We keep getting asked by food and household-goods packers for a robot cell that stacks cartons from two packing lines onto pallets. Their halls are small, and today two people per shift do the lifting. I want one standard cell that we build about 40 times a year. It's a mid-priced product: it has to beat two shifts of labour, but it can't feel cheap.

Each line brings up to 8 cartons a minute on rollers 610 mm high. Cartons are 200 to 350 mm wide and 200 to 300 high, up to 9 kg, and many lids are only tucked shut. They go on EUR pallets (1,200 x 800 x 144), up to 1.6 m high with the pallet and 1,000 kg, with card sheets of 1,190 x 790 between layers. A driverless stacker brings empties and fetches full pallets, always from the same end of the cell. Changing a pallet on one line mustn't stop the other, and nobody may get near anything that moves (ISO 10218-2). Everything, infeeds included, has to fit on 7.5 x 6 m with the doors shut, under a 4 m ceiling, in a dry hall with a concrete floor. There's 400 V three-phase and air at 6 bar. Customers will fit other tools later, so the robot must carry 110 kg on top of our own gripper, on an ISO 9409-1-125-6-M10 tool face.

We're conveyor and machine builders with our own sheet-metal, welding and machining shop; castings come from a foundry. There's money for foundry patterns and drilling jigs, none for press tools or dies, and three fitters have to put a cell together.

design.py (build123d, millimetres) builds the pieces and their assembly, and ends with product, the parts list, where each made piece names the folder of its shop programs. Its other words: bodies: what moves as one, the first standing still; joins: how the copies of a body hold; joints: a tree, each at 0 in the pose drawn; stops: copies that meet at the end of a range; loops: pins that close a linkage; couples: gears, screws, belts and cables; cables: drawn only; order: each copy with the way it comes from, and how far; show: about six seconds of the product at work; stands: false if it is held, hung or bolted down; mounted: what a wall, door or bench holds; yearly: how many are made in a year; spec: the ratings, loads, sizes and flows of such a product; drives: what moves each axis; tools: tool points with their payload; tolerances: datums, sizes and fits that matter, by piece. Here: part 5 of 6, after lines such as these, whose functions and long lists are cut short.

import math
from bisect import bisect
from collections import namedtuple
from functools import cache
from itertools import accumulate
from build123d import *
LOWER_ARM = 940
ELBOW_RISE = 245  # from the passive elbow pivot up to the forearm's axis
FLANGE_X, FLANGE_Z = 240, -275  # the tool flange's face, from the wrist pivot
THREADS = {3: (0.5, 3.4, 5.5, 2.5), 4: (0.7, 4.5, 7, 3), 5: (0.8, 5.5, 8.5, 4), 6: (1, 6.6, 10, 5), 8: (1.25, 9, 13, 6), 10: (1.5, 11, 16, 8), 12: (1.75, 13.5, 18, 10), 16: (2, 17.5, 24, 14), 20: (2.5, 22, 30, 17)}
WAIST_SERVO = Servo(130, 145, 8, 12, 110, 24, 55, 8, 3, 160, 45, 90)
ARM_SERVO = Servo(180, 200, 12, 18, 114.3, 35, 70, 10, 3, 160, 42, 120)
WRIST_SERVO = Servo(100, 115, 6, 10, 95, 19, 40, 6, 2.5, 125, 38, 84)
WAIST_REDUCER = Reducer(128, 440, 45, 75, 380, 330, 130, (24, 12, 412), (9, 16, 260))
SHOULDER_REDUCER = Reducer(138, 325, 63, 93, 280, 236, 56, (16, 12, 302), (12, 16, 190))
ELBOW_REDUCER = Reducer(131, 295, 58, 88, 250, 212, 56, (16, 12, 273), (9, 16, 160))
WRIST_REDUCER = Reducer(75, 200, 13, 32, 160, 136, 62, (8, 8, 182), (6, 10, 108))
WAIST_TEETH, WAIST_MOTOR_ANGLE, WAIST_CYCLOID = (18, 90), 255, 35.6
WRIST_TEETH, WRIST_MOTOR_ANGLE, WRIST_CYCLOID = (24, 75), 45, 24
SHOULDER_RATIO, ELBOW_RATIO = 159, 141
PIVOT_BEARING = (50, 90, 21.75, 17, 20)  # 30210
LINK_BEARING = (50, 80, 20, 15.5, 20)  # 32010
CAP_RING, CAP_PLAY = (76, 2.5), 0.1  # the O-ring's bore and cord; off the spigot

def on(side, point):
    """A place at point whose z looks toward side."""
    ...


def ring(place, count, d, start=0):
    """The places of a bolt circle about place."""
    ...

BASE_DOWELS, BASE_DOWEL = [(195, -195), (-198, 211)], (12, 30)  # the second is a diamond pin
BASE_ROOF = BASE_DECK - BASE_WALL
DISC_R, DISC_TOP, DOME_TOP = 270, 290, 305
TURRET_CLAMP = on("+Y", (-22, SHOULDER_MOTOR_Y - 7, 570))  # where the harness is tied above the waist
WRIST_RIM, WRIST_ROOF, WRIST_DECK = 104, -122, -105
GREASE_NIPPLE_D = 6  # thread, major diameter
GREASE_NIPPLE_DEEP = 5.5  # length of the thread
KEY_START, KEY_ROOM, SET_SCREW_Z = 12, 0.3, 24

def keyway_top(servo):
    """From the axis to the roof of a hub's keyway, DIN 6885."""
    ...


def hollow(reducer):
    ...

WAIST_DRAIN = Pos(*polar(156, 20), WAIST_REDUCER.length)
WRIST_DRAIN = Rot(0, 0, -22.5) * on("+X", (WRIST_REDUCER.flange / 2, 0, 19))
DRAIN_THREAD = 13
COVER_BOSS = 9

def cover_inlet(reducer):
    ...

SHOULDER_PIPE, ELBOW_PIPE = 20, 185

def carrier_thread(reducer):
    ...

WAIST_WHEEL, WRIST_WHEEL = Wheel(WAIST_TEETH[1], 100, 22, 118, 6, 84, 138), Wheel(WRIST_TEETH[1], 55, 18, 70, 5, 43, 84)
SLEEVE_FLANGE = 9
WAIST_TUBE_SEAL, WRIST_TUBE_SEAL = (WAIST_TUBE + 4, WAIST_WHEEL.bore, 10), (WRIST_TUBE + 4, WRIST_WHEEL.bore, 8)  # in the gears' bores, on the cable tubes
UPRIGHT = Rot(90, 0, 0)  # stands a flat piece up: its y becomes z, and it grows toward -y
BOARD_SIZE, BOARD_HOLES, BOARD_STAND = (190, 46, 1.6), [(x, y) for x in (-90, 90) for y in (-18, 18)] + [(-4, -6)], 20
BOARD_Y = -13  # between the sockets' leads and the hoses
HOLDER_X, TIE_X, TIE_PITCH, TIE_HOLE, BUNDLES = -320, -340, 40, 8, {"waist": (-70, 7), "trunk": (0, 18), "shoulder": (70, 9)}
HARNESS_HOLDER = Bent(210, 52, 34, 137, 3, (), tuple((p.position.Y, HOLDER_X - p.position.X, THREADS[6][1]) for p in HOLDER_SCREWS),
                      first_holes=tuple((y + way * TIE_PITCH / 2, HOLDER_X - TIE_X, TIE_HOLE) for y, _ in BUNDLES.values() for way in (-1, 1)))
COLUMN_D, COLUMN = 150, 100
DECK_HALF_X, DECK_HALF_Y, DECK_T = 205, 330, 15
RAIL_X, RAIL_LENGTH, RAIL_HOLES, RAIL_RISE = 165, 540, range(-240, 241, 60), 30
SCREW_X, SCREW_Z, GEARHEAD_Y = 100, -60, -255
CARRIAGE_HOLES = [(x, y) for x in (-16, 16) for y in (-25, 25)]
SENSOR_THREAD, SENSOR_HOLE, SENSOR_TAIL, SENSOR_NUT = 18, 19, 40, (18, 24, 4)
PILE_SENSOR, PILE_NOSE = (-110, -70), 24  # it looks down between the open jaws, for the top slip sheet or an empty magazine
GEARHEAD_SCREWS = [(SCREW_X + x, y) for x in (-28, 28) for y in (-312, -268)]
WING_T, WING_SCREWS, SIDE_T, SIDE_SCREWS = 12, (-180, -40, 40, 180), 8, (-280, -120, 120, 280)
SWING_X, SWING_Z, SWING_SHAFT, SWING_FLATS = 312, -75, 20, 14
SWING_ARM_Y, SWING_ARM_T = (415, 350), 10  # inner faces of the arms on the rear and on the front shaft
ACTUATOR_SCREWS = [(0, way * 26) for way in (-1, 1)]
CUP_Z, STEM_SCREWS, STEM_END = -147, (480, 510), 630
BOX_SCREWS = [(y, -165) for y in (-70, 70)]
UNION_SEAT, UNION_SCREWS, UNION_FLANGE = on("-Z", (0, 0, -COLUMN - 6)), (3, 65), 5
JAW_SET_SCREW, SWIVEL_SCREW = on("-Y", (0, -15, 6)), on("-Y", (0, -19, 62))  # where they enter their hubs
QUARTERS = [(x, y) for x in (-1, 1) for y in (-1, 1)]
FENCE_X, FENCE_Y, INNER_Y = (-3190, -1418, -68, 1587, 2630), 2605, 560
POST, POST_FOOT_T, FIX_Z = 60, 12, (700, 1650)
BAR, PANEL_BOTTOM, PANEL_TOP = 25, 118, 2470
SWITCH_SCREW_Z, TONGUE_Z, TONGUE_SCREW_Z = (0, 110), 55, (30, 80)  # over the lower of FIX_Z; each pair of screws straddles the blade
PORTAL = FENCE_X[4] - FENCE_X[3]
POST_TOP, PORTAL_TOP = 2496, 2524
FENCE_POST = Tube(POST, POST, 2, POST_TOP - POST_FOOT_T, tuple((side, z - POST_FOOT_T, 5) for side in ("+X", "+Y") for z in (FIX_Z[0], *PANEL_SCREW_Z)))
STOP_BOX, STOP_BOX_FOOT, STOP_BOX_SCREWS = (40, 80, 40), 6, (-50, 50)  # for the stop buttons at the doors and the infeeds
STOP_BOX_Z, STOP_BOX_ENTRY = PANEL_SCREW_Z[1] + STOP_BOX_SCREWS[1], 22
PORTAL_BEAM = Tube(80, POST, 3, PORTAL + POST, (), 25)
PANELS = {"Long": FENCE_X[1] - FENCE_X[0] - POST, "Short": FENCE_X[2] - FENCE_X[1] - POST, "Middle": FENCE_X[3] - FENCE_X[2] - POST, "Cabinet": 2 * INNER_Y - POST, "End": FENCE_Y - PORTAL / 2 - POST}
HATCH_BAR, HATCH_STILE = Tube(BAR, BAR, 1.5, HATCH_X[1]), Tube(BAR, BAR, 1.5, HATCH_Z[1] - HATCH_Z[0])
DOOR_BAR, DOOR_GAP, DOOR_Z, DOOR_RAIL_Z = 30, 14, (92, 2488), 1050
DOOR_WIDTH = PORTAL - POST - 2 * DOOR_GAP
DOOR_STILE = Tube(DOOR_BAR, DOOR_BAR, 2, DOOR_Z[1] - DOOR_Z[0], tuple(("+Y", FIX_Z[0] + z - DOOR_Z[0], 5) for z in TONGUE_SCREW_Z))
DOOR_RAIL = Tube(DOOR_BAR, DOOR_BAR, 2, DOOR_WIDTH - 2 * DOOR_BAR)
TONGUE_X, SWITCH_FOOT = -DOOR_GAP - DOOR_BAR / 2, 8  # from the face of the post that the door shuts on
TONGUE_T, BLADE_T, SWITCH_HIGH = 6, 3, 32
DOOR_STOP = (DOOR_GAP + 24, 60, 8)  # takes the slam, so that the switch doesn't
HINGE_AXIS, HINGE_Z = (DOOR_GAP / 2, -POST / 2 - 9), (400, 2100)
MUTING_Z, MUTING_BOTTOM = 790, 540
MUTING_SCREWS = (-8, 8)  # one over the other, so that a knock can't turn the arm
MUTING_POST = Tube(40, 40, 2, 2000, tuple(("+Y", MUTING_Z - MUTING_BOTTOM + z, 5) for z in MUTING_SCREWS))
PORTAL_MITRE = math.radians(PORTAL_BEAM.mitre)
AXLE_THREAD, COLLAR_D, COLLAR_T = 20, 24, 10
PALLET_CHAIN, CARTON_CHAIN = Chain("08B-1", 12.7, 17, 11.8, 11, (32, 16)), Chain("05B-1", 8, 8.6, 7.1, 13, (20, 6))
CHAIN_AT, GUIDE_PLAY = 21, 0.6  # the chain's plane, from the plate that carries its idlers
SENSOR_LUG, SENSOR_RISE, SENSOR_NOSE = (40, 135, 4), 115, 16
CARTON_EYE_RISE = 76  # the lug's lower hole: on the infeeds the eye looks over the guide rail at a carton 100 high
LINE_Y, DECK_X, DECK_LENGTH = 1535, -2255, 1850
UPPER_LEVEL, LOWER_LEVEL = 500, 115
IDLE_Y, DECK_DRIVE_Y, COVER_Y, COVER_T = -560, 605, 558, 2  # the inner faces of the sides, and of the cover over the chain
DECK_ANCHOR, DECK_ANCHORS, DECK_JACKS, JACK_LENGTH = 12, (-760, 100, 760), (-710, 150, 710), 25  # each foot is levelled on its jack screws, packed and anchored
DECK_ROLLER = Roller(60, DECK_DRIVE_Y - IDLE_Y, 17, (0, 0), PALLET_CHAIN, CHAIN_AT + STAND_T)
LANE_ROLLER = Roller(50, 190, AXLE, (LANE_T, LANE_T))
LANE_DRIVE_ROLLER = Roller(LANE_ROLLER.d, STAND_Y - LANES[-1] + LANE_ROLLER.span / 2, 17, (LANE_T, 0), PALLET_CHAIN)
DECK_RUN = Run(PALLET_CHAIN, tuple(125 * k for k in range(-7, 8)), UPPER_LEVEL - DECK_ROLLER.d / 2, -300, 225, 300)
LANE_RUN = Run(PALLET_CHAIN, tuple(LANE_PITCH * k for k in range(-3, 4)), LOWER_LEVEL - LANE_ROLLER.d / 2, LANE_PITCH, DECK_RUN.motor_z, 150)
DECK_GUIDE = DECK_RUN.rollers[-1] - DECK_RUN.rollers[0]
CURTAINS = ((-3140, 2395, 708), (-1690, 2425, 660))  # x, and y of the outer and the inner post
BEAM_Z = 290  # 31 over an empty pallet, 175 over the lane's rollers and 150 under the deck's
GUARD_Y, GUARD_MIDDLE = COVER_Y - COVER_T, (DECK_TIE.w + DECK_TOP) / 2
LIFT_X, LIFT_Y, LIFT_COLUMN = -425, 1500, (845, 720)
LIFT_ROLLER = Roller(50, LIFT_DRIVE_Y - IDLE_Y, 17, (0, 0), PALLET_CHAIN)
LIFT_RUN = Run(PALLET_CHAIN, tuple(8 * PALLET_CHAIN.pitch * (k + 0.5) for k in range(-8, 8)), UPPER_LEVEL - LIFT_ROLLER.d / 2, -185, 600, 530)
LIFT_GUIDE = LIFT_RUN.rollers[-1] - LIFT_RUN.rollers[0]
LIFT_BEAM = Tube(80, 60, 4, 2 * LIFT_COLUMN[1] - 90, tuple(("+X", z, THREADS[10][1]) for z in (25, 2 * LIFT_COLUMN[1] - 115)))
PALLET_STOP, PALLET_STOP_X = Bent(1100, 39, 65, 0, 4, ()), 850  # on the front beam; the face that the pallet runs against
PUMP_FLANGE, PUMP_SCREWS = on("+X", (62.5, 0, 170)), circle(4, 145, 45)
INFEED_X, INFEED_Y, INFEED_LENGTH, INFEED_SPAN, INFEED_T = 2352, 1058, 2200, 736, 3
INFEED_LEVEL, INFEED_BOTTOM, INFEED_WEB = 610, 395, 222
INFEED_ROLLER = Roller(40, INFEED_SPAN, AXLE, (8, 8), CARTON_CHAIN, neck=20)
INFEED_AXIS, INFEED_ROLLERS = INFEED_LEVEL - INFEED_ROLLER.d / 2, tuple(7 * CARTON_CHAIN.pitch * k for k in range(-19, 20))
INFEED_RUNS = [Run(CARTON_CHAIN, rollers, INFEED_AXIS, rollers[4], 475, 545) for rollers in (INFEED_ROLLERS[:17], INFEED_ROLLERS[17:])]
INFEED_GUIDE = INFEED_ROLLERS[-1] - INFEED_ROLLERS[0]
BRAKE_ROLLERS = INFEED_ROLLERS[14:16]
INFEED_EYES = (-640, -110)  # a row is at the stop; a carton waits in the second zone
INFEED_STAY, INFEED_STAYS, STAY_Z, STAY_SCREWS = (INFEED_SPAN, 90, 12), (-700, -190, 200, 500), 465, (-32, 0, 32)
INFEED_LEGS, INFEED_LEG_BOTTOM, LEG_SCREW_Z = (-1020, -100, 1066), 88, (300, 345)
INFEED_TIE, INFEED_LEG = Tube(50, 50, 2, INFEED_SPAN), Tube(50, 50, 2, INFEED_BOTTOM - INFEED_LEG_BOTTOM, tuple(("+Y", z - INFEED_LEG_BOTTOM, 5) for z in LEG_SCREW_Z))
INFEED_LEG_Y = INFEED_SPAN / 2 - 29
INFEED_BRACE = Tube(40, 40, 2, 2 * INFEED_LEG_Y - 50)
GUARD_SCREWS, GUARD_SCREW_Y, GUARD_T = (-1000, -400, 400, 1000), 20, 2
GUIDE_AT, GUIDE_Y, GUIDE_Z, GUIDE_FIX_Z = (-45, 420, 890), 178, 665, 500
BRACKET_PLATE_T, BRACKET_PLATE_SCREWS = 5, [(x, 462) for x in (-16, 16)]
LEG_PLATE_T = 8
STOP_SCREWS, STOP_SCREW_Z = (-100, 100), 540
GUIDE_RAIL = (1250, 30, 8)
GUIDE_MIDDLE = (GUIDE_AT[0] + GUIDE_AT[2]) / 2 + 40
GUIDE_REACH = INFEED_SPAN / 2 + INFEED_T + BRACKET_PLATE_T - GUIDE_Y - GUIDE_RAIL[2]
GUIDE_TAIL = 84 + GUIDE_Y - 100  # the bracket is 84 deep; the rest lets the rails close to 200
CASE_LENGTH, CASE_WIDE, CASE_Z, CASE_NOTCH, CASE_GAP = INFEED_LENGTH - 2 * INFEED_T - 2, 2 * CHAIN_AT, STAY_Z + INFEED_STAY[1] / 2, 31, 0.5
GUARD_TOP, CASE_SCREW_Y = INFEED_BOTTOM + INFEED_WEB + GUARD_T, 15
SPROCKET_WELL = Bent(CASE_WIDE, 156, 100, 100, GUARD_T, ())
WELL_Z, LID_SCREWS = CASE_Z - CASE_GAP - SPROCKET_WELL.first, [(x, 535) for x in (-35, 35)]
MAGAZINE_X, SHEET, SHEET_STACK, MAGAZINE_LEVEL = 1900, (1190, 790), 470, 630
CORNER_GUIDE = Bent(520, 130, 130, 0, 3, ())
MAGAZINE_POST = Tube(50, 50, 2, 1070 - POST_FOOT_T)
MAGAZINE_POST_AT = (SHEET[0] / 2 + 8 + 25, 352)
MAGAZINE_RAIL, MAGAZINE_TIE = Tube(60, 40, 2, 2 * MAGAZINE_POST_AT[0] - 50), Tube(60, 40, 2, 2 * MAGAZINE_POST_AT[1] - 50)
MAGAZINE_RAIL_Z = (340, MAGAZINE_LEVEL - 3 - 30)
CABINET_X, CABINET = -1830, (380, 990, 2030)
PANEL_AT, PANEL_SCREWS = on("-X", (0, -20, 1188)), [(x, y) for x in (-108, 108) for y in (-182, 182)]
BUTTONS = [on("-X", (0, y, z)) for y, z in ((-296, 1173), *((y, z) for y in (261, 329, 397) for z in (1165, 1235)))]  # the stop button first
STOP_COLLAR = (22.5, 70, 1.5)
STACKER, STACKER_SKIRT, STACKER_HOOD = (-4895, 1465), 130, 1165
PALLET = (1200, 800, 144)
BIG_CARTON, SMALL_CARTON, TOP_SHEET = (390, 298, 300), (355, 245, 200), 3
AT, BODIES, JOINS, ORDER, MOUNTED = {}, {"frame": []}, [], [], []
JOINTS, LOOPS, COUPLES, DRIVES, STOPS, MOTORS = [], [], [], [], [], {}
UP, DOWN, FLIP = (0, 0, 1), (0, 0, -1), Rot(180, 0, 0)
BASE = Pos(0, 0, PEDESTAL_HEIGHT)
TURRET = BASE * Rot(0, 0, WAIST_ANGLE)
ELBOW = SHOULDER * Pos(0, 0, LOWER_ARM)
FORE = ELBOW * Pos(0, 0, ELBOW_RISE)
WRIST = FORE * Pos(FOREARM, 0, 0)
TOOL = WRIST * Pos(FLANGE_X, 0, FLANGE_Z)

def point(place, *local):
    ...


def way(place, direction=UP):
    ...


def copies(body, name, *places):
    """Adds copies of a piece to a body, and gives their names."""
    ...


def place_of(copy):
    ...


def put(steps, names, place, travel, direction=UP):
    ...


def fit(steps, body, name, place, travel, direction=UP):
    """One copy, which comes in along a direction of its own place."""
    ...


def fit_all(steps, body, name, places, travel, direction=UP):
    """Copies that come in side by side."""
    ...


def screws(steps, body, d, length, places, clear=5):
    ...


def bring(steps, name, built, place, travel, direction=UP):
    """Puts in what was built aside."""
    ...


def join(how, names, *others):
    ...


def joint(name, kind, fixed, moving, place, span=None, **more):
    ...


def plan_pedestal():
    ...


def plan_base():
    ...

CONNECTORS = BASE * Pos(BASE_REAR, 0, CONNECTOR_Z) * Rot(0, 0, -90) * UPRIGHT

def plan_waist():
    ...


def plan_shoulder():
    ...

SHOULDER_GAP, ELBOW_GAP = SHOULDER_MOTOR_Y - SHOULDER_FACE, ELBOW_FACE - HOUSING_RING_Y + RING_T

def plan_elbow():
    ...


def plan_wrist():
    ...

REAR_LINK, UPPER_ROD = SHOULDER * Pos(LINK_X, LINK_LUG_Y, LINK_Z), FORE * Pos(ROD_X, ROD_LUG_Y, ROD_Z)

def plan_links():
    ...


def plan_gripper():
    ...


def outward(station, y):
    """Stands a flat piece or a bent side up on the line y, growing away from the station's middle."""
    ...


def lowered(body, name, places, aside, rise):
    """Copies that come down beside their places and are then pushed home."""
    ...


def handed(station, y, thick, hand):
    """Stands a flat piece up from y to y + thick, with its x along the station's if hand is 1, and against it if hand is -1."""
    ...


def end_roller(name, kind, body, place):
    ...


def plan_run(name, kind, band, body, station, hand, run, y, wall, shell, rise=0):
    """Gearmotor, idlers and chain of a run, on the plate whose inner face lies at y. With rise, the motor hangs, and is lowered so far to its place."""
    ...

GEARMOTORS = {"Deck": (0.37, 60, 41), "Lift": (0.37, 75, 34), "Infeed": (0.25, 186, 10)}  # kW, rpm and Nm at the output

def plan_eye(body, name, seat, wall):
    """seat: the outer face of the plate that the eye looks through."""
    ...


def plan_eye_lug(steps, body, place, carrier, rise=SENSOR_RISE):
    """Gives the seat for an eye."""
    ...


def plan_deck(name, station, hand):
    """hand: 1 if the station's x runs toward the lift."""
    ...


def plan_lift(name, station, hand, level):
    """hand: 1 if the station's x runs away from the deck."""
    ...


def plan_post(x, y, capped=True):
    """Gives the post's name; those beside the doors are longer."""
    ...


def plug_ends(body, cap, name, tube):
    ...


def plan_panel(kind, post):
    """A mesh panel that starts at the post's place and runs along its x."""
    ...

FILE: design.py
def plan_door(name, hinge_post, posts, swing):
    """A door in its portal, which runs along the hinge post's x and opens toward -y."""
    body, built, jamb = name + " door", [], hinge_post * Pos(PORTAL - POST / 2, 0)
    lock = jamb * Pos(0, 0, FIX_Z[0])
    stops = fit_all(ORDER, "frame", "Door stop", [jamb * Pos(0, DOOR_STOP[2], z) * UPRIGHT for z in HINGE_Z], 20, (-1, 0, 0))
    join("weld", stops, posts[1])
    switch = copies("frame", "Door switch", lock) + copies(body, "Door tongue", lock)
    put(ORDER, switch, lock, 20, (-1, 0, 0))
    fit_all(ORDER, "frame", "Tapping screw 19", [lock * on("-X", (-SWITCH_FOOT, 0, z)) for z in SWITCH_SCREW_Z], 22)
    leaf = hinge_post * Pos(POST / 2 + DOOR_GAP, (DOOR_BAR - POST) / 2)
    stiles = fit_all(built, body, "Door stile", [leaf * Pos(x, 0, DOOR_Z[0]) for x in (DOOR_BAR / 2, DOOR_WIDTH - DOOR_BAR / 2)], 10)
    rails = fit_all(built, body, "Door rail", [leaf * on("+X", (DOOR_BAR, 0, z)) for z in (DOOR_Z[0] + DOOR_BAR / 2, DOOR_RAIL_Z, DOOR_Z[1] - DOOR_BAR / 2)], 40, (0, 1, 0))
    join("weld", rails, *stiles)
    join("weld", fit(built, body, "Door mesh", leaf * Pos(DOOR_BAR, DOOR_BAR / 2), 20, (0, 1, 0)), *rails)
    axis = hinge_post * Pos(POST / 2 + HINGE_AXIS[0], HINGE_AXIS[1])
    for z in HINGE_Z:
        halves = copies("frame", "Hinge pin half", axis * Pos(0, 0, z)) + copies(body, "Hinge eye half", axis * Pos(0, 0, z))
        put(built, halves, axis, 20, (0, -1, 0))
        join("weld", halves[0], posts[0])
        join("weld", halves[1], stiles[0])
    bring(ORDER, body, built, leaf, 60, (0, -1, 0))
    fit_all(ORDER, body, "Tapping screw 19", [lock * on("+Y", (TONGUE_X, TONGUE_T, z)) for z in TONGUE_SCREW_Z], 150)
    beam = hinge_post * on("-X", (PORTAL + POST / 2, 0, PORTAL_TOP + PORTAL_BEAM.w / 2))
    top = fit(ORDER, "frame", "Portal beam", beam, 20, (1, 0, 0))
    join("weld", top, *posts)
    back = PORTAL_BEAM.w / 2 * math.tan(PORTAL_MITRE)
    for end in (beam * Pos(0, 0, back) * FLIP, beam * Pos(0, 0, PORTAL_BEAM.length - back)):
        join("weld", fit(ORDER, "frame", "Portal end", end * Rot(0, PORTAL_BEAM.mitre, 0), 20), top)
    for stile in stiles:
        plug_ends(body, "Door cap", stile, DOOR_STILE)
    joint(body, "hinge", "frame", body, axis * Pos(0, 0, HINGE_Z[0]) * FLIP, (0, swing), holds_by=switch[::-1])
    STOPS.append({"joint": body, "at": 0, "between": [stiles[1], stops[0]]})


def plan_beam(post, facing, target):
    """A low beam beside a curtain's post, which looks along y to its reflector at y = target."""
    x, y, _ = place_of(post).position
    seat = plan_eye_lug(ORDER, "frame", Plane((x + POST / 2, y + facing * 20, BEAM_Z), x_dir=(0, 0, -facing), z_dir=(0, -facing, 0)).location, post)
    plan_eye("frame", "Safety beam", seat, SENSOR_LUG[2])
    return fit(ORDER, "frame", "Reflector", seat * Pos(0, 0, -abs(target - seat.position.Y)) * Rot(0, 0, 90), 120)


def plan_stop_box(x, y, turn):
    """A stop button on a portal post; it looks toward -y before the turn."""
    face = Pos(x, y, STOP_BOX_Z) * Rot(0, 0, turn) * Pos(0, -POST / 2) * UPRIGHT
    fit(ORDER, "frame", "Stop box", face, 20)
    fit_all(ORDER, "frame", "Tapping screw 19", [face * Pos(0, z, STOP_BOX_FOOT) for z in STOP_BOX_SCREWS], 22)
    fit(ORDER, "frame", "Emergency stop", face * Pos(0, 0, STOP_BOX[2]), 40)


def plan_fence():
    end_posts = [plan_post(FENCE_X[4], side * PORTAL / 2, capped=False) for side in (-1, 1)]
    for line, (name, side) in enumerate((("near", -1), ("far", 1)), 1):
        posts = [plan_post(x, side * FENCE_Y, capped=x < FENCE_X[3]) for x in FENCE_X]
        for x in FENCE_X[:2]:
            plan_post(x, side * INNER_Y)
        for k, (x, outer, inner) in enumerate(CURTAINS):
            for y, facing, wall, wall_y in ((outer, -side, "Deck guard", GUARD_Y), (inner, side, "Deck drive stand", DECK_DRIVE_Y)):
                post = plan_post(x, side * y, capped=False)
                join("glue", plan_beam(post, facing, side * (LINE_Y - wall_y)), f"{wall}-{line}")
                if k:
                    slim = Pos(x + (POST + MUTING_POST.w) / 2, side * y)
                    tube = fit(ORDER, "frame", "Muting post", slim * Pos(0, 0, MUTING_BOTTOM), 20, (1, 0, 0))
                    join("weld", tube, post)
                    join("press", fit(ORDER, "frame", "Muting lamp" if y == outer else "Small cap", slim * Pos(0, 0, MUTING_BOTTOM + MUTING_POST.length), 25), tube)
                    arm = slim * on("+Y" if facing < 0 else "-Y", (0, -facing * MUTING_POST.w / 2, MUTING_Z))
                    fit(ORDER, "frame", "Muting arm", arm, 20)
                    fit_all(ORDER, "frame", "Tapping screw 38", [arm * Pos(0, z, BAR) for z in MUTING_SCREWS], 45)
                join("press", fit(ORDER, "frame", "Post cap", Pos(x, side * y, POST_TOP), 25), post)
                face = Pos(x, side * y) * Rot(0, 0, 90 * facing) * Pos(POST / 2, 0)
                fit(ORDER, "frame", "Light curtain", face, 20, (1, 0, 0))
                fit_all(ORDER, "frame", "Tapping screw 38", [face * on("+X", (BAR, 0, z)) for z in FIX_Z], 45)
        for kind, k in (("Long", 0), ("Short", 1), ("Middle", 2)):
            plan_panel(kind, Pos(FENCE_X[k + (side > 0)], side * FENCE_Y) * Rot(0, 0, 90 + 90 * side))
        plan_panel("Long", Pos(FENCE_X[side > 0], side * INNER_Y) * Rot(0, 0, 90 + 90 * side))
        plan_panel("End", Pos(FENCE_X[4], side * PORTAL / 2) * Rot(0, 0, 90 * side))
        plan_door(name, Pos(FENCE_X[3 + (side > 0)], side * FENCE_Y) * Rot(0, 0, 90 + 90 * side), posts[3:][::-side], 90)
    plan_panel("Cabinet", Pos(FENCE_X[1], INNER_Y) * Rot(0, 0, -90))
    plan_door("end", Pos(FENCE_X[4], -PORTAL / 2) * Rot(0, 0, 90), end_posts, 90)
    for side in (-1, 1):  # inside and outside each side door, and between the end door and each infeed
        plan_stop_box(FENCE_X[3], side * FENCE_Y, 90 - 90 * side)
        plan_stop_box(FENCE_X[3], side * FENCE_Y, 90 + 90 * side)
        plan_stop_box(FENCE_X[4], side * PORTAL / 2, 90)


ROLLER_TILT = 2.6

def plan_infeed(name, hand):
    """hand: 1 for the near infeed, -1 for its mirror image."""
    station, half, built = Pos(INFEED_X, -hand * INFEED_Y) * Rot(0, 0, 90 - 90 * hand), INFEED_SPAN / 2, []
    along = lambda x, y=0, z=0: station * Pos(hand * x, y, z)
    sides = [fit(built, "frame", "Infeed side", handed(station, -half - INFEED_T, INFEED_T, hand), 10),
             fit(built, "frame", "Infeed drive side" if hand > 0 else "Far drive side", outward(station, half) * Pos(0, INFEED_BOTTOM), 10)]
    for x in INFEED_LEGS:
        tie = fit(built, "frame", "Infeed tie", along(x) * on("+Y", (0, -half, INFEED_BOTTOM + INFEED_TIE.w / 2)), 60, (0, 1, 0))
        legs = fit_all(built, "frame", "Infeed leg", [along(x, y, INFEED_LEG_BOTTOM) for y in (-INFEED_LEG_Y, INFEED_LEG_Y)], 20, DOWN)
        join("weld", tie, *sides, *legs)
        join("weld", fit(built, "frame", "Infeed brace", along(x) * on("+Y", (0, -INFEED_BRACE.length / 2, 260)), 60, (1, 0, 0)), *legs)
        for leg, y in zip(legs, (-INFEED_LEG_Y, INFEED_LEG_Y)):
            face = outward(along(x), y + math.copysign(INFEED_LEG.h / 2, y))
            join("weld", fit(built, "frame", "Leg plate", face, 20), sides[y > 0])
            fit_all(built, "frame", "Tapping screw 19", [face * Pos(0, z, LEG_PLATE_T) for z in LEG_SCREW_Z], 22)
            join("press", fit(built, "frame", "Foot insert", along(x, y, INFEED_LEG_BOTTOM) * FLIP, 35), leg)
    end = Pos(INFEED_X - INFEED_LENGTH / 2, -hand * INFEED_Y) * Rot(0, 0, -90) * UPRIGHT
    for out in (-1, 1):
        join("weld", fit(built, "frame", "Infeed end", station * Rot(0, 0, 90) * UPRIGHT * Pos(0, 0, (out * (INFEED_LENGTH - INFEED_T) - INFEED_T) / 2), 20, (0, 0, out)), *sides)
    wells = [along(run.motor_x, half - CASE_WIDE / 2, WELL_Z) * Rot(0, 0, 90) * Pos(0, -SPROCKET_WELL.web / 2) for run in INFEED_RUNS]
    join("weld", fit_all(built, "frame", "Sprocket well", wells, 20, (-1, 0, 0)), sides[1])
    fit_all(built, "frame", "Infeed stay", [along(x, 0, STAY_Z) * Rot(0, 0, 90) * UPRIGHT * Pos(0, 0, -INFEED_STAY[2] / 2) for x in INFEED_STAYS], 180, (0, 1, 0))
    for side, y in (("-Y", -half - INFEED_T), ("+Y", half + INFEED_T)):
        screws(built, "frame", 6, 16, [along(x) * on(side, (0, y, STAY_Z + z)) for x in INFEED_STAYS for z in STAY_SCREWS])
        pads = [outward(along(x), y) for x in GUIDE_AT]
        fit_all(built, "frame", "Bracket plate", pads, 20)
        screws(built, "frame", 6, 16, [pad * Pos(x, z, BRACKET_PLATE_T) for pad in pads for x, z in BRACKET_PLATE_SCREWS])
        fit_all(built, "frame", "Nut M6", [pad * Pos(x, z, -INFEED_T) * FLIP for pad in pads for x, z in BRACKET_PLATE_SCREWS], 12)
    ORDER.extend([{"group": name + " infeed", "steps": built}, {"put": [f"@{name} infeed"], "path": [[0, 0, 300], [INFEED_LENGTH, 0, 0]]}])
    MOUNTED.extend(fit_all(ORDER, "frame", "Levelling foot", [along(x, y) for x in INFEED_LEGS for y in (-INFEED_LEG_Y, INFEED_LEG_Y)], 45, DOWN))
    fit(ORDER, "frame", "Carton stop", end, 20)
    screws(ORDER, "frame", 6, 10, [end * Pos(x, STOP_SCREW_Z, -INFEED_T) * FLIP for x in STOP_SCREWS])
    seat = lambda x: along(x) * on("+Y", (0, 0, INFEED_AXIS))
    last = [run.rollers[-1] for run in INFEED_RUNS]
    rollers = copies("frame", "Infeed roller", *(seat(x) for x in INFEED_ROLLERS if x not in (*BRAKE_ROLLERS, *last)))
    brakes, ends = copies("frame", "Brake roller", *map(seat, BRAKE_ROLLERS)), [end_roller(f"{name} zone {k}", "Infeed", "frame", seat(x)) for k, x in enumerate(last, 1)]
    chains = []
    for k, (run, (_, shell)) in enumerate(zip(INFEED_RUNS, ends), 1):
        plan_run(f"{name} zone {k}", "Infeed", f"Infeed chain {k}", "frame", station, hand, run, half, INFEED_T, shell, 1100)
        chains.append(ORDER.pop())  # they are closed once the rollers are in
    case = station * Pos(0, half - CASE_WIDE, CASE_Z)
    lowered("frame", "Chain case" if hand > 0 else "Far chain case", [case], (0, -50, 0), 150)
    screws(ORDER, "frame", 6, 12, [case * Pos(hand * x, CASE_SCREW_Y, GUARD_T) for x in INFEED_STAYS], 120)
    tilt = {"at": point(station, 0, half + INFEED_T, INFEED_AXIS), "axis": way(station, (-1, 0, 0)), "angle": ROLLER_TILT}
    for names in (rollers, brakes, *ends):  # one end goes into its hole, then the other down into its slot
        ORDER.append({"put": names, "turn": tilt, "path": [way(station * Rot(-ROLLER_TILT, 0, 0), (0, -9, 0)), [0, 0, 90]]})
    join("rests", [*rollers, *brakes, *(axle for axle, _ in ends)], *sides)
    ORDER.extend(chains)
    lids = [along(run.motor_x, half - CASE_WIDE) * UPRIGHT for run in INFEED_RUNS]
    ORDER.append({"put": copies("frame", "Well lid", *lids), "path": [way(lids[0], (0, 0, 20)), [0, 0, -200]]})
    fit_all(ORDER, "frame", "Tapping screw 13", [lid * Pos(x, z, INFEED_T) for lid in lids for x, z in LID_SCREWS], 16)
    guard, built = station * Pos(0, half, INFEED_BOTTOM + INFEED_WEB), []
    strip = fit(built, "frame", "Chain guard", guard * Pos(0, -CASE_WIDE, GUARD_T) * Rot(0, 180, 0), 20, DOWN)
    join("weld", fit(built, "frame", "Infeed chain guide", guard * Pos(0, -CHAIN_AT) * FLIP, 35), strip)
    seats = [plan_eye_lug(built, "frame", outward(along(x, 0, INFEED_BOTTOM + INFEED_WEB + GUARD_T), half + GUARD_SCREW_Y), strip, CARTON_EYE_RISE) for x in INFEED_EYES]
    bring(ORDER, name + " chain guard", built, guard, 35)
    for eye in seats:
        plan_eye("frame", "Diffuse eye", eye, SENSOR_LUG[2])
    screws(ORDER, "frame", 6, 12, [guard * Pos(x, GUARD_SCREW_Y, GUARD_T) for x in GUARD_SCREWS])
    fit_all(ORDER, "frame", "Nut M6", [guard * Pos(x, GUARD_SCREW_Y, -INFEED_T) * FLIP for x in GUARD_SCREWS], 12)
    for turn in (0, 180):
        seats = [along(x) * Rot(0, 0, turn) * Pos(0, -half - INFEED_T - BRACKET_PLATE_T) for x in GUIDE_AT]
        lowered("frame", "Guide bracket", seats, (0, -50, 0), 800)
        for seat in seats:
            screws(ORDER, "frame", 8, 25, [seat * on("+Y", (0, BRACKET_PLATE_T + INFEED_T, GUIDE_FIX_Z))])
        inward = "+Y" if (turn == 0) == (hand > 0) else "-Y"
        rail = Pos(INFEED_X + GUIDE_MIDDLE, -hand * INFEED_Y, GUIDE_Z) * on(inward, (0, 0, 0)) * Pos(0, 0, -GUIDE_Y - GUIDE_RAIL[2])
        bar = fit(ORDER, "frame", "Guide rail", rail, 20)
        for angle in (0, 180):
            join("press", fit(ORDER, "frame", "Rail cap", rail * Rot(0, 0, angle) * Pos(GUIDE_RAIL[0] / 2, 0, GUIDE_RAIL[2] / 2), 25, (1, 0, 0)), bar)
        screws(ORDER, "frame", 6, 20, [rail * Pos(x - GUIDE_MIDDLE, 0, GUIDE_RAIL[2]) for x in GUIDE_AT])
    return rollers


def plan_magazine():
    station, (px, py), posts = Pos(MAGAZINE_X, 0), MAGAZINE_POST_AT, {}
    for sx, sy in QUARTERS:
        foot = fit(ORDER, "frame", "Magazine foot", station * Pos(sx * px, sy * py) * Rot(0, 0, 90), 20)
        post = posts[sx, sy] = fit(ORDER, "frame", "Magazine post", station * Pos(sx * px, sy * py, POST_FOOT_T), 20)
        MOUNTED.append(foot)
        join("weld", post, foot)
    bearers = []
    for s in (-1, 1):
        rails = fit_all(ORDER, "frame", "Magazine rail", [station * on("+X", (-MAGAZINE_RAIL.length / 2, s * py, z)) for z in MAGAZINE_RAIL_Z], 60, (0, s, 0))
        join("weld", rails, posts[-1, s], posts[1, s])
        join("weld", fit_all(ORDER, "frame", "Magazine tie", [station * on("+Y", (s * px, -MAGAZINE_TIE.length / 2, z)) * Rot(0, 0, 90) for z in MAGAZINE_RAIL_Z], 60, (0, s, 0)), posts[s, -1], posts[s, 1])
        bearers.append(rails[1])
    tray = fit(ORDER, "frame", "Magazine tray", station * Pos(0, 0, MAGAZINE_LEVEL - 3), 460)
    join("weld", tray, *bearers)
    for angle, (sx, sy) in ((0, (1, 1)), (90, (-1, 1)), (180, (-1, -1)), (270, (1, -1))):
        corner = station * Pos(sx * (px - MAGAZINE_POST.w / 2), sy * (SHEET[1] / 2 + 8), MAGAZINE_LEVEL + CORNER_GUIDE.length / 2) * Rot(0, 0, angle)
        join("weld", fit(ORDER, "frame", "Corner guide", corner * Plane((0, 0, 0), x_dir=UP, z_dir=(0, -1, 0)).location, 460, (1, 0, 0)), posts[sx, sy])
    for (sx, sy), post in posts.items():
        cap = copies("frame", "Magazine cap", station * Pos(sx * px, sy * py, POST_FOOT_T + MAGAZINE_POST.length))
        ORDER.append({"put": cap, "path": [[0, 0, 25], way(station, (sx * 120, 0, 0))]})
        join("press", cap, post)
    join("rests", fit(ORDER, "frame", "Slip sheets", station * Pos(0, 0, MAGAZINE_LEVEL), 620), tray)


def plan_cabinet():
    at = Pos(CABINET_X, 0)
    MOUNTED.append(fit(ORDER, "frame", "Cabinet", at, 1500, (-1, 0, 0)))
    fit(ORDER, "frame", "Touch panel", at * PANEL_AT, 20)
    screws(ORDER, "frame", 4, 16, [at * PANEL_AT * Pos(x, y, 8) for x, y in PANEL_SCREWS])
    fit(ORDER, "frame", "Stop collar", at * BUTTONS[0], 10)
    fit(ORDER, "frame", "Emergency stop", at * BUTTONS[0] * Pos(0, 0, STOP_COLLAR[2]), 40)
    fit_all(ORDER, "frame", "Push button", [at * p for p in BUTTONS[1:]], 40)


def load(body, name, place, under, reach):
    """Goods that rest on the copies within reach of their middle."""
    piece = fit(ORDER, body, name, place, 20)
    near = [c for c in under if all(abs(a - b) < r for a, b, r in zip(place_of(c).position, place.position, reach))]
    join("rests", piece, *near)
    return piece


def stack(body, under, place, layers):
    for name, shift, high in layers:
        under = load(body, name, place * Pos(*shift), [under], (2000, 2000))
        place = place * Pos(0, 0, high)


def plan_goods(decks, lifts, infeeds):
    pallet = (PALLET[0] / 2 - 30, PALLET[1])
    load("frame", "Pallet", Pos(-2380, -LINE_Y, LOWER_LEVEL), decks[0][0], pallet)
    full = Pos(-2420, LINE_Y - 20, UPPER_LEVEL)
    stack("frame", load("frame", "Pallet", full, decks[1][1], pallet), full * Pos(0, 0, PALLET[2]), [("Big carton layer", (0, 0), BIG_CARTON[2])] * 6 + [("Top sheet", (0, 0), 0)])
    building = Pos(LIFT_X + PALLET_STOP_X - PALLET[0] / 2, -LINE_Y + 25, UPPER_LEVEL)
    layers = [("Small carton layer", (0, 0), SMALL_CARTON[2])] * 2 + [("Top sheet", (0, 0), TOP_SHEET), ("Small carton block", (-SMALL_CARTON[0] / 2 - 60, 0), 0)]
    stack("near lift", load("near lift", "Pallet", building, lifts[0], pallet), building * Pos(0, 0, PALLET[2]), layers)
    load("far lift", "Pallet", Pos(building.position.X, LINE_Y - 25, LOWER_LEVEL), lifts[1], pallet)
    for name, carton, y, rollers in (("Small carton", SMALL_CARTON, -INFEED_Y, infeeds[0]), ("Big carton", BIG_CARTON, INFEED_Y, infeeds[1])):
        for start, count in ((INFEED_X - INFEED_LENGTH / 2 + 2, 2), (2195, 3)):
            for k in range(count):
                load("frame", name, Pos(start + (k + 0.5) * (carton[0] + 1), y, INFEED_LEVEL), rollers, (carton[0] / 2 - 8, 100))


def plan_stacker():
    at = Pos(*STACKER)
    parts = [*copies("frame", "Stacker chassis", at), *copies("frame", "Stacker hood", at * Pos(0, 0, STACKER_SKIRT)), *copies("frame", "Stacker top", at * Pos(0, 0, STACKER_HOOD)),
             *copies("frame", "Stacker lamp", *(at * Pos(-45, y, 1620) for y in (-392, 392)))]
    MOUNTED.extend([parts[0], fit(ORDER, "frame", "Pallet", at * Pos(683, 35), 20)])
    put(ORDER, parts, at, 1300, (-1, 0, 0))


def plan_cell():
    for step in (plan_pedestal, plan_base, plan_waist, plan_shoulder, plan_elbow, plan_wrist, plan_links, plan_gripper, plan_magazine):
        step()
    lines = [("near", -1, UPPER_LEVEL), ("far", 1, LOWER_LEVEL)]
    decks = [plan_deck(name, Pos(DECK_X, side * LINE_Y) * Rot(0, 0, 90 + 90 * side), -side) for name, side, _ in lines]
    lifts = [plan_lift(name, Pos(LIFT_X, side * LIFT_Y) * Rot(0, 0, 90 + 90 * side), -side, level) for name, side, level in lines]
    plan_fence()
    plan_cabinet()
    plan_goods(decks, lifts, [plan_infeed(name, -side) for name, side, _ in lines])
    plan_stacker()


plan_cell()

# ------------------------------------------------------------------ what each piece is
GREY, BLACK, ORANGE, BLUE, WHITE = "#c3c4c0 paint", "#1c1c1e paint", "#c2481c paint", "#1c5a9a paint", "#e4e4e2 paint"
IRON, CAST_ALUMINIUM, STEEL, SHAFT_STEEL, ALUMINIUM = "ductile iron", "aluminium A356", "mild steel S235", "alloy steel 42CrMo4", "aluminium 6061-T6"  # the A356 is solution treated and aged, T6
PIECES = {}


def made(material, finish, *names):
    PIECES.update({name: {"folder": name.lower().replace(" ", "_"), "material": material, "finish": finish} for name in names})


def bought(name, sold_as, finish=None, material=None, grams=None, **more):
    PIECES[name] = {"bought": sold_as, **{key: value for key, value in (("finish", finish), ("material", material), ("grams", grams)) if value}, **more}


def threads(d, places, depth, male=False, pitch=None):
    """Threads that start at each place and run against its z."""
    return [{"male": male, "d": d, "pitch": pitch or THREADS[d][0], "from": point(p, 0, 0, 0), "to": point(p, 0, 0, -depth)} for p in places]


made(IRON, GREY, "Base", "Turret", "Lower arm", "Forearm", "Rear link")
made(CAST_ALUMINIUM, GREY, "Elbow housing", "Upper rod", "Wrist housing")
made("case-hardening steel 16MnCr5", "steel", "Waist gear", "Wrist gear", "Waist pinion", "Wrist pinion")
made(SHAFT_STEEL, "steel", "Link pin", "Rod pin", "Link spacer", "Link shim", "Pivot sleeve", "Pivot spacer")  # quenched and tempered as sold
made(SHAFT_STEEL, GREY, "Pivot shaft")
made("steel C45", "blackened steel", "Tool flange")
made("steel C45", "steel", "Waist tube", "Wrist tube")
made("steel C45", "zinc steel", "Long swing shaft", "Short swing shaft")
made(ALUMINIUM, "aluminium", "Gripper deck", "Wing", "Gripper side", "Jaw slide", "Jaw hanger", "Nut post", "Sheet arm")
made(ALUMINIUM, BLACK, "Motor ring", "Link cap", "Gripper column")
made(ALUMINIUM, GREY, "Pivot cap", "Guide rail")
made(STEEL, BLACK, "Jaw finger", "Cable clamp", "Cable bracket", "Harness holder", "Deck stand", "Deck drive stand", "Deck foot", "Deck guard", "Deck tie", "Lane rail", "Pallet stop", "Eye lug",
     *(kind + " panel rail" for kind in PANELS), "Panel stile", "Hatch bar", "Hatch stile", "Door stile", "Door rail")
made(STEEL, GREY, "Base cover", "Pedestal cover", "Chain case", "Far chain case", "Sprocket well", "Well lid", "Leg plate")
made(STEEL, "zinc steel", "Nut bar", "Bracket plate")
made(STEEL, GREY, "Connector plate", "Stop block", "Pedestal top", "Pedestal foot", "Pedestal leg", "Pedestal beam", "Deck side", "Deck drive side", "Infeed side", "Infeed drive side", "Infeed end", "Infeed tie", "Infeed leg",
     "Deck cover", "Far drive side", "Infeed stay", "Infeed brace", "Magazine post", "Magazine rail", "Magazine tie", "Magazine tray")
made(STEEL, ORANGE, "Fence post", "Portal post", "Post foot", "Portal beam", "Portal end", "Muting post", "Lift beam", "Lift bearer", "Lift drive side", "Carton stop", "Chain guard", "Corner guide",
     "Door stop", "Short lift cover", "Long lift cover", "Lift hood", "Hood lid")
made("structural steel S355", ORANGE, "Lift side")
made("rubber NR", "black rubber", "Jaw pad")
PIECES["Magazine foot"] = {**PIECES["Post foot"], "finish": GREY}
made("FR4", "#1f6a3a plastic", "Brake board")

for name in AT:
    for start, standard, finish in (("Screw ", "ISO4762 ", "blackened steel"), ("Set screw ", "ISO4026 ", "blackened steel"), ("Tapping screw ", "TAPPING 6.3x", "zinc steel")):
        if name.startswith(start):
            bought(name, standard + name[len(start):], finish)

# Above its rated speed a motor's torque falls off: the axes reach their top speeds with a part of their peak torque
for size, servo, rating, grams in (("Waist", WAIST_SERVO, "3 kW 14.3 Nm, 4000", 13000), ("Arm", ARM_SERVO, "5.6 kW 36 Nm, 3500", 22000), ("Flange", WRIST_SERVO, "1.5 kW 4.8 Nm, 5000", 4800)):
    sold_as = f"AC servo motor 400 V {rating} rpm at most, flange {servo.flange}, with oil seal, 24 V brake and absolute encoder"
    for part, finish, mass in (("stator", BLACK, grams), ("rotor", "steel", None), ("brake", "steel", None), ("encoder", "black plastic", 250)):
        bought(f"{size} motor {part}", sold_as, finish, "steel", mass)

for size, reducer, ratio, grams in (("Waist", WAIST_REDUCER, WAIST_CYCLOID, 80000), ("Shoulder", SHOULDER_REDUCER, SHOULDER_RATIO, 57000), ("Elbow", ELBOW_REDUCER, ELBOW_RATIO, 44000), ("Flange", WRIST_REDUCER, WRIST_CYCLOID, 9000)):
    sold_as = f"cycloidal reducer {reducer.flange} x {reducer.length}, ratio {ratio}, with main bearings, oil seal and grease port"
    holes = threads(8, [WAIST_DRAIN], DRAIN_THREAD) if reducer is WAIST_REDUCER else threads(reducer.carrier_bolts[1], ring(FLIP, *reducer.carrier_bolts[::2]), carrier_thread(reducer))
    port = {} if reducer is WAIST_REDUCER else {"threads": threads(6, [WRIST_DRAIN], DRAIN_THREAD) if hollow(reducer) else threads(8, [cover_inlet(reducer)], COVER_BOSS)}
    bought(size + " reducer case", sold_as, GREY, "cast iron", round(0.34 * grams), **port)
    bought(size + " reducer carrier", sold_as, "steel", "steel", round(0.5 * grams), threads=holes)
    bought(size + " main bearing", sold_as, "steel", "steel")
    bought(size + " cycloid disc", sold_as, "steel", "steel")
    bought(size + " oil seal", sold_as, "black rubber", "rubber NBR", round(0.002 * grams))
    if size in ("Shoulder", "Elbow"):
        gap = SHOULDER_GAP if size == "Shoulder" else ELBOW_GAP
        bought(size + " input gear", sold_as, "steel", "steel", 1900, threads=threads(5, [on("+X", (25, 0, SET_SCREW_Z - gap))], 25 - keyway_top(ARM_SERVO)))
    else:
        wheel = WAIST_WHEEL if size == "Waist" else WRIST_WHEEL
        bought(size + " input sleeve", sold_as, "steel", "steel", round(0.04 * grams), threads=threads(wheel.screw, ring(Pos(), 6, wheel.circle), SLEEVE_FLANGE))

for size, number, bearing in (("Pivot", 30210, PIVOT_BEARING), ("Link", 32010, LINK_BEARING)):
    for part in ("cup", "cone"):
        bought(f"{size} bearing {part}", f"tapered roller bearing {bearing[0]} x {bearing[1]} x {bearing[2]} (series {number})", "steel", "bearing steel 100Cr6")
bought("Pivot seal", "radial shaft seal DIN 3760 A 60 x 90 x 8", "black rubber", "rubber NBR", 38)
bought("Link seal", "radial shaft seal DIN 3760 A 60 x 80 x 8", "black rubber", "rubber NBR", 28)
bought("Cap O-ring", "ORING {}x{}".format(*CAP_RING), "black rubber", "rubber NBR")
bought("Pinion bearing", "needle roller bearing without inner ring RNA 4908, 48 x 62 x 22", "steel", "bearing steel 100Cr6", 140)
for name, length in (("Shoulder", SHOULDER_PIPE), ("Elbow", ELBOW_PIPE)):
    bought(name + " grease pipe", f"grease nipple extension {length} long, M8 to M6", "zinc steel", "steel", threads=threads(8, [Pos()], 8, True) + threads(6, [Pos(0, 0, length)], 8))
for name, (bore, outside, width), grams in (("Waist", WAIST_TUBE_SEAL, 45), ("Wrist", WRIST_TUBE_SEAL, 12)):
    bought(name + " tube seal", f"radial shaft seal DIN 3760 A {bore} x {outside} x {width}", "black rubber", "rubber NBR", grams)
bought("Grease nipple", "grease nipple M6, DIN 71412 A, straight", "zinc steel", "zinc steel", 3.1, threads=threads(GREASE_NIPPLE_D, [Pos()], GREASE_NIPPLE_DEEP, True))
bought("Washer M16", "ISO7089 M16")
bought("Toothed washer", "toothed lock washer DIN 6798 A, 6.4 x 11 x 0.7", "zinc steel", "spring steel")
bought("Nut M6", "ISO4032 M6")
bought("Earth terminal", "bare ring terminal 6 mm2, M6", "tin", "copper, tinned", 2.1)
bought("Cable socket", "keyed circular bulkhead socket M32, 630 V 45 A", "zinc steel", "brass", 120, threads=threads(32, [Pos()], 12, True, 1.5))
bought("Air port", "bulkhead push-in fitting M16 for 10 mm hose", "zinc steel", "brass", 30, threads=threads(16, [Pos()], 12, True, 1.5))
bought("Lock nut M32", "hex lock nut M32x1.5, 36 across flats, 4 high", "zinc steel", "brass", 11, threads=threads(32, [FLIP], 4, False, 1.5))
bought("Lock nut M16", "hex lock nut M16x1.5, 22 across flats, 3 high", "zinc steel", "brass", 5, threads=threads(16, [FLIP], 3, False, 1.5))
bought("Standoff", "hexagon standoff M3 x 20, tapped through", "brass", "brass", 3, threads=threads(3, [FLIP], BOARD_STAND))
bought("Dowel", "ISO2338 10x20")
bought("Base dowel", "ISO2338 {}x{}".format(*BASE_DOWEL))
bought("Base diamond pin", "diamond dowel pin {} n6 x {}, hardened and ground".format(*BASE_DOWEL), "steel", "steel", 21)
UNION = "rotary union for one air line of 8 bore, with slip rings for 48 V 20 A, 24 V 2 A, bus and earth, drive pins and plugged leads"
bought("Union stem", UNION, "steel", "steel", 450)
bought("Union body", UNION, "aluminium", "aluminium", 420)
bought("Large washer", "large washer ISO 7093 M8, 8.4 x 24 x 2", "zinc steel", "steel", 6)

bought("Rail", "profile rail 20 x 540", "steel", "steel", 1190)
bought("Carriage", "long ball carriage for profile rail 20, 21.2 kN", "steel", "steel", 390, threads=threads(5, [Pos(x, y, RAIL_RISE) for x, y in CARRIAGE_HOLES], 6))
JAW_MOTOR = "servo gearmotor 48 V 200 W with brake, encoder and angle gearhead 2:1, hollow output"
bought("Jaw motor", JAW_MOTOR, BLACK, "aluminium", 3600, threads=threads(10, [on("-Z", (x, y, -COLUMN)) for x, y in GEARHEAD_SCREWS], 18))
bought("Jaw motor output", JAW_MOTOR, "steel", "steel", 200, threads=threads(5, [JAW_SET_SCREW], 9))
BALL_SCREW = "ball screw 16 x 10 with a flat on its journal, its nut in a housing with two lugs"
bought("Ball screw", BALL_SCREW, "steel", "steel", 370)
bought("Ball nut", BALL_SCREW, "steel", "steel", 420)
SWIVEL = "pneumatic double-vane swivel actuator, stops settable to 90 degrees, 15 Nm at 6 bar, hollow shaft"
bought("Swivel case", SWIVEL, BLACK, "aluminium", 700, threads=threads(5, [Pos(x, y) * FLIP for x, y in ACTUATOR_SCREWS], 12))
bought("Swivel rotor", SWIVEL, "steel", "steel", 300)
bought("Bush", "flanged plain bush 20 x 23 x 11.5", "bronze", "phosphor bronze")
bought("Cup stem", "spring plunger for a suction cup, 25 stroke, with blade", "zinc steel", "aluminium", 90)
bought("Suction cup", "bellows suction cup 40", "#e0561c rubber", "silicone", 12)
bought("Valve box", "valve terminal 24 V with ejector, vacuum switch, bus module and two 48 V servo stages", GREY, "aluminium", 3500, threads=threads(6, [Pos(y, z) * FLIP for y, z in BOX_SCREWS], 12))

bought("Anchor", "chemical anchor M20 with nut and washer", "zinc steel", "steel")
bought("Deck anchor", f"chemical anchor M{DECK_ANCHOR} with nut and washer", "zinc steel", "steel")
for name, tube in (("Post cap", FENCE_POST), ("Magazine cap", MAGAZINE_POST), ("Small cap", MUTING_POST), ("Door cap", DOOR_STILE), ("Hatch bar cap", HATCH_BAR)):
    bought(name, f"ribbed plug for square tube {tube.w} x {tube.wall}", "black plastic", "LDPE", tube.w**2 // 150)
bought("Foot insert", "threaded tube end M16 for square tube 50 x 2", "black plastic", "PA6-GF30", 70, threads=threads(16, [Pos(0, 0, 4)], 30))
bought("Levelling foot", "levelling foot 90, M16 x 100", "black plastic", "steel", 330, threads=threads(16, [Pos(0, 0, 125)], 99, True))
for kind, width in (*PANELS.items(), ("Door", DOOR_RAIL.length)):
    bought(kind + " mesh", f"welded wire mesh 4 mm, cut {width:.0f} wide", "#c8c8c8 paint", "steel")
for name in ("Hinge pin half", "Hinge eye half"):
    bought(name, "weld-on hinge 100 x 16 with headed pin", ORANGE, "steel")
DOOR_SWITCH = "safety interlock switch 24 V with tongue, guard locking 2000 N and escape release"
bought("Door switch", DOOR_SWITCH, "black plastic", "PA6-GF30", 400)
bought("Door tongue", DOOR_SWITCH, "steel", "stainless steel 304", 95)
for name, kind, nose in (("Photo-eye", "retro-reflective photoelectric sensor, range 3 m", SENSOR_NOSE),
                         ("Diffuse eye", "diffuse photoelectric sensor with background suppression, range 600", SENSOR_NOSE),  # pallets and cartons pass at 140 to 460
                         ("Safety beam", "retro-reflective safety light barrier, type 4, range 5 m", SENSOR_NOSE),
                         ("Pile sensor", "laser distance sensor, range 100 to 2000", PILE_NOSE)):
    bought(name, kind + ", 24 V, M18", "black plastic", "brass", 60, threads=threads(SENSOR_THREAD, [Pos()], nose, True, 1))
bought("Lock nut M18", "hex lock nut M18x1, 24 across flats, 4 high", "zinc steel", "brass", 6, threads=threads(SENSOR_THREAD, [FLIP], SENSOR_NUT[2], False, 1))
bought("Reflector", "self-adhesive reflector 100 x 50", "#e4e4e2 plastic", "acrylic", 35)
bought("Light curtain", "safety light curtain 24 V, type 4, 900 high", "#e6dfb8 paint", "aluminium", 1400)
bought("Muting arm", "muting sensor arm 24 V", "#e6dfb8 paint", "aluminium", 450)
bought("Muting lamp", f"LED muting lamp 24 V 1 W on a plug for square tube {MUTING_POST.w} x {MUTING_POST.wall}", "#e4e4e2 plastic", "PC", 50)
bought("Stop box", "slim enclosure 40 x 80 for one stop button, with terminals", "#e8b818 plastic", "PC", 90, threads=threads(22, [Pos(0, 0, STOP_BOX[2])], 32, False, 1))


def roller_unit(roller, lagged=False):
    """What a roller is sold as, and the threads in its axle."""
    ends = [end * Pos(0, 0, roller.span / 2) for end, stub in zip((FLIP, Pos()), roller.stubs) if not stub]
    sold_as = "rubber-lagged " * lagged + f"conveyor roller {roller.d} x {roller.span:.0f} with bearings" + (f" and sprocket {roller.chain.size}, {roller.chain.teeth} teeth" if roller.chain else "")
    return sold_as, {"threads": threads(8, ends, AXLE_THREAD)} if ends else {}


for name, kind, roller, grams in (("Lane drive roller", "Lane", LANE_DRIVE_ROLLER, 1200), ("Deck roller", "Deck", DECK_ROLLER, 5800), ("Lift roller", "Lift", LIFT_ROLLER, 5000), ("Infeed roller", "Infeed", INFEED_ROLLER, 1700)):
    sold_as, holes = roller_unit(roller)
    bought(name, sold_as, "zinc steel", "steel", grams, **holes)
    bought(kind + " end axle", sold_as, "zinc steel", "steel", round(0.4 * grams), **holes)
    bought(kind + " end roller", sold_as, "zinc steel", "steel", round(0.6 * grams))
bought("Lane roller", roller_unit(LANE_ROLLER)[0], "zinc steel", "steel", 600)
bought("Brake roller", roller_unit(INFEED_ROLLER, True)[0], "#1c1c1e paint", "steel", 1900)
for name, run, grams in (("Deck chain", DECK_RUN, 2700), ("Lane chain", LANE_RUN, 2700), ("Lift chain", LIFT_RUN, 2400), ("Infeed chain 1", INFEED_RUNS[0], 380), ("Infeed chain 2", INFEED_RUNS[1], 480)):
    bought(name, f"roller chain {run.chain.size} with connecting link, cut as the {name.lower()}", "blackened steel", "steel", grams)
for name, chain, length in (("Deck", PALLET_CHAIN, DECK_GUIDE), ("Lift", PALLET_CHAIN, LIFT_GUIDE), ("Infeed", CARTON_CHAIN, INFEED_GUIDE)):
    bought(name + " chain guide", f"weld-on steel C profile with polyethylene slide rail for chain {chain.size}, cut {length:.0f} long", "zinc steel", "steel", round(length * math.prod(chain.guide) / 400))
for name, chain, grams in (("Pallet", PALLET_CHAIN, 160), ("Carton", CARTON_CHAIN, 100)):
    bought(name + " idler", f"idler sprocket {chain.size}, {chain.teeth} teeth, with ball bearing and tapped stud", "zinc steel", "steel", grams, threads=threads(8, [FLIP], 16))
for name, (power, speed, _) in GEARMOTORS.items():
    sold_as = f"three-phase worm geared motor 400 V {power} kW, {speed} rpm, with flange and keyed sprocket"
    bought(name + " gearmotor", sold_as, BLUE, "aluminium", 9200)
    bought(name + " gearmotor output", sold_as, "steel", "steel", 300)
LIFT_CYLINDER = "lifting column with hydraulic cylinder 40 x 193 and chain 2:1, 6.2 kN at 100 bar, 385 stroke, with hose-burst valve and two 24 V end switches"
bought("Lift column", LIFT_CYLINDER, ORANGE, "steel", 13000)

bought("Lift carriage", LIFT_CYLINDER, ORANGE, "steel", 2500, threads=threads(10, [Pos(0, -70, LIFT_BEAM.w / 2 - 4)], 26))
bought("Lift pump", "hydraulic pump 100 bar, 4.5 l/min, on its tank, with relief valve, check valve, 24 V lowering valve, monitored 24 V blocking valve in series, and four-way flow divider",
       ORANGE, "steel", 14000, threads=threads(8, [PUMP_FLANGE * Pos(x, y) for x, y in PUMP_SCREWS], 14))
bought("Lift motor", "flange-mounted AC motor 400 V 1.1 kW, intermittent duty", BLUE, "aluminium", 9000)
bought("Guide bracket", f"side guide bracket with knob and rod 12 x {GUIDE_REACH + GUIDE_TAIL:.0f}", "black plastic", "PA6-GF30", 575,
       threads=threads(8, [on("+Y", (0, 0, GUIDE_FIX_Z))], 18) + threads(6, [on("+Y", (0, GUIDE_REACH, GUIDE_Z))], 16))
bought("Rail cap", f"push-on end cap for flat bar {GUIDE_RAIL[1]} x {GUIDE_RAIL[2]}", "black plastic", "LDPE", 10)
bought("Cabinet", "wired control cabinet with mains inlet 400 V 32 A, main switch, fuses, earth bar, filter fan, robot controller, safety controller, radio link to the stacker, lockable air dump valve, and 24 V and 48 V power supplies",
       GREY, "steel", 220000, threads=threads(22, BUTTONS, 12, False, 1) + threads(4, [PANEL_AT * Pos(x, y) for x, y in PANEL_SCREWS], 12))
bought("Touch panel", "touch panel 15 inch, 24 V", "#27506e plastic", "aluminium", 1500)
bought("Emergency stop", "mushroom stop button 40, M22, two break contacts", "#c0281e plastic", "PA6-GF30", 50, threads=threads(22, [Pos()], 30, True, 1))
bought("Stop collar", "legend ring 70 for a stop button", "#e8b818 plastic", "PC", 6)
bought("Push button", "push button 24 V, M22", "#3a3a3c plastic", "PA6-GF30", 25, threads=threads(22, [Pos()], 30, True, 1))
for name, finish, grams in (("Stacker chassis", BLACK, 620000), ("Stacker hood", WHITE, 240000), ("Stacker top", ORANGE, 4000), ("Stacker lamp", "#ffb49a plastic", 300)):
    bought(name, "driverless pallet stacker 1200 kg", finish, "steel", grams, prop=True)
bought("Pallet", "EUR pallet 1200 x 800", "pine", "pine", 25000, prop=True)
for name, count, grams in (("Big carton", 1, 9000), ("Big carton layer", 8, 9000), ("Small carton", 1, 5000), ("Small carton layer", 9, 5000), ("Small carton block", 6, 5000)):
    bought(name, f"filled cartons, {count} of {grams // 1000} kg", "#a9834a paint", "card", count * grams, prop=True)
bought("Slip sheets", "pile of corrugated slip sheets 1190 x 790", "#ab8863 paint", "card", 66000, prop=True)
bought("Top sheet", "corrugated slip sheet 1190 x 790", "#ab8863 paint", "card", 420, prop=True)

# ------------------------------------------------------------------ cables and hoses
def route(body, frame, *spots):
    return [(body, Vector(point(frame, *spot))) for spot in spots]


def headings(run):
    spots = [spot for _, spot in run]
    legs = [(b - a).normalized() for a, b in zip(spots, spots[1:])]
    return [(a + b).normalized() for a, b in zip(legs[:1] + legs, legs + legs[-1:])]


def lane(run, u, v):
    """The same route, u and v to its side, for one cable of a bundle."""
    across, shifted = Vector(0, 1, 0), []
    for (body, spot), along in zip(run, headings(run)):
        across = (across - along * across.dot(along)).normalized()
        shifted.append((body, spot + across * u + along.cross(across) * v))
    return shifted


def cable(d, run, finish="black rubber"):
    return {"d": d, "finish": finish, "through": [[body, [round(v, 1) for v in spot], [round(v, 3) for v in along]] for (body, spot), along in zip(run, headings(run))]}


def from_plate(spot, side=0):
    """From the back of a socket down into the base."""
    x, y = spot
    return route("frame", CONNECTORS, (x + side, y, -12), (x + side, y - 14, -50), (x + side, y - 70, -80))


def to_board(socket, plug):
    """A loop from the back of a socket to a plug of the brake board."""
    (x, y), px, py, top = socket, plug[0], BOARD_Y - plug[1], -BOARD_STAND - BOARD_SIZE[2]
    return route("frame", CONNECTORS, (x, y + 8, -12), (x, y + 10, -40), ((x + px) / 2, (y + 10 + py) / 2, -58), (px, py, top - 22), (px, py, top - 8))


def to_motor(name, socket, lead=45):
    body, place, servo = MOTORS[name]
    return route(body, place, *((servo.flange / 2 + 13 + out, socket, servo.body - 22) for out in (lead, 0)))


def through_waist(x, y, bundle):
    side, half = BUNDLES[bundle]
    return route("frame", BASE, (TIE_X, side, BASE_ROOF - HARNESS_HOLDER.web - half), (-90, side / 3 + y, 38), (x - 12, y, 62), (x, y, 110)) + route("turret", TURRET, (x, y, DOME_TOP - 5))


TRUNK = (through_waist(-12, 6, "trunk") + route("turret", TURRET, (-16, 18, 350), (-25, 85, 385), (-45, 112, 470), (-48, 96, TURRET_CLAMP.position.Z), (-70, 120, 690), (-130, 135, 790))
         + route("rear link", REAR_LINK, (-75, 130, 125), (-132, 22, 200), (-150, 14, 330), (-150, 14, LOWER_ARM - 330), (-132, 22, LOWER_ARM - 200), (-75, 130, LOWER_ARM - 125))
         + route("elbow housing", ELBOW, (-375, 115, 245), (-290, 120, 300)))
FOREARM_RUN = (TRUNK + route("elbow housing", ELBOW, (-215, 215, 290), (-130, 300, 262), (-40, 305, ELBOW_RISE))
               + route("forearm", FORE, (0, 235, 0), (15, 175, 5), (90, 145, 20), (240, 147, 46), (460, 127, 55), (620, 100, 48), (780, 66, 37), (850, 72, 29), (882, 118, 26), (915, 180, 26), (1000, 200, 20))
               + route("wrist", WRIST, (0, 195, 20), (80, 170, 80), (135, 95, 90)))
TO_UNION = route("wrist", WRIST, (165, 25, 45), (220, 0, -25), (FLANGE_X, 0, WRIST_DECK)) + route("wrist", TOOL, (0, 0, 80), (0, 0, 10))
FROM_UNION = route("tool", TOOL * UNION_SEAT, (0, 0, UNION_FLANGE), (-1, 0, 13)) + route("tool", TOOL, (-16, 0, -143), (-45, 0, -152), (-130, 0, -152), (-DECK_HALF_X - SIDE_T - 1, 0, -152))
WAIST_RUN = through_waist(2, -22, "waist") + route("turret", TURRET, (-12, -16, 345), (-70, -8, 385), (-135, -22, 420), (-172, -70, 470), (-175, -100, 520))
SHOULDER_RUN = through_waist(19, 4, "shoulder") + route("turret", TURRET, (18, 16, 348), (18, 85, 388), (25, 165, 450))
ELBOW_RUN = TRUNK + route("elbow housing", ELBOW, (-225, 50, 385), (-205, -70, 400), (-225, -190, 375), (-225, -280, 300))
BOX_TOP = -125


def tool_lines():
    """From the valve box to the jaw motors, the pile sensor, the swivel actuators and the cups."""
    out = lambda x, y: route("tool", TOOL, (x, y, BOX_TOP), (x, y, BOX_TOP + 25))
    lines = [cable(8, out(-235, -70) + route("tool", TOOL, (-225, -110, -40), (-150, -180, 8), (-103, -230, 28), (-100, -255, 28), (-100, GEARHEAD_Y - 20, 28))),
             cable(8, out(-235, 70) + route("tool", TOOL, (-205, 115, -45), (-40, 165, -10), (60, 185, 15), (97, 230, 28), (100, 255, 28), (100, 20 - GEARHEAD_Y, 28))),
             cable(SIGNAL_LEAD, out(-225, -38) + route("tool", TOOL * Pos(*PILE_SENSOR, SENSOR_TAIL - COLUMN), (-100, 34, 20), (-50, 20, 62), (-8, 3, 50), (0, 0, 20), (0, 0, 0)))]
    for k, port in enumerate((286, 306)):
        lines += [cable(6, out(-262, 60 + 12 * k) + route("tool", TOOL, (-250, 200, -85 + 8 * k), (-250, port - 10, -75), (-SWING_X + 36, port, SWING_Z)), "blue plastic"),
                  cable(6, out(-222, 20 + 12 * k) + route("tool", TOOL, (-150, 90 + 12 * k, -20), (60, 104 + 12 * k, -30), (215, 200 + 12 * k, -70), (250, port - 10, -75), (SWING_X - 36, port, SWING_Z)), "blue plastic")]
    for name, half, turn in (("rear", SWING_ARM_Y[0], 0), ("front", SWING_ARM_Y[1], 180)):
        shaft = TOOL * Rot(0, 0, turn) * Pos(-SWING_X, 0, SWING_Z)
        for side in (-1, 1):
            y = side * (half + SWING_ARM_T + 18)
            start = out(-280, 12 * side) + (route("tool", TOOL, (-200, 60 * side, -50), (0, -105 * side, -40), (230, -150 * side, -20)) if turn else [])
            lines.append(cable(6, start + route("tool", shaft, (20, side * 210, 75), (0, side * 320, 100)) + route(name + " cups", shaft, (0, y + 8 * side, 40), (50, y, -70), (220, y, CUP_Z + 10), (460, y, CUP_Z), (525, y, CUP_Z), (552, y - 3 * side, CUP_Z)), "blue plastic"))
    return lines


def lead(d, *corners, ends_on="frame"):
    """Straight from corner to corner and bent round each; its last two corners may ride on a lift."""
    corners, through = [Vector(corner) for corner in corners], []
    for k, (a, b) in enumerate(zip(corners, corners[1:])):
        along, last = (b - a).normalized(), k == len(corners) - 2
        for spot in (a + along * 4 * d * (k > 0), b - along * 4 * d * (not last)):
            through.append([ends_on if last else "frame", [round(v, 1) for v in spot], [round(v, 3) for v in along]])
    return {"d": d, "finish": "#dcdcda plastic", "through": through}
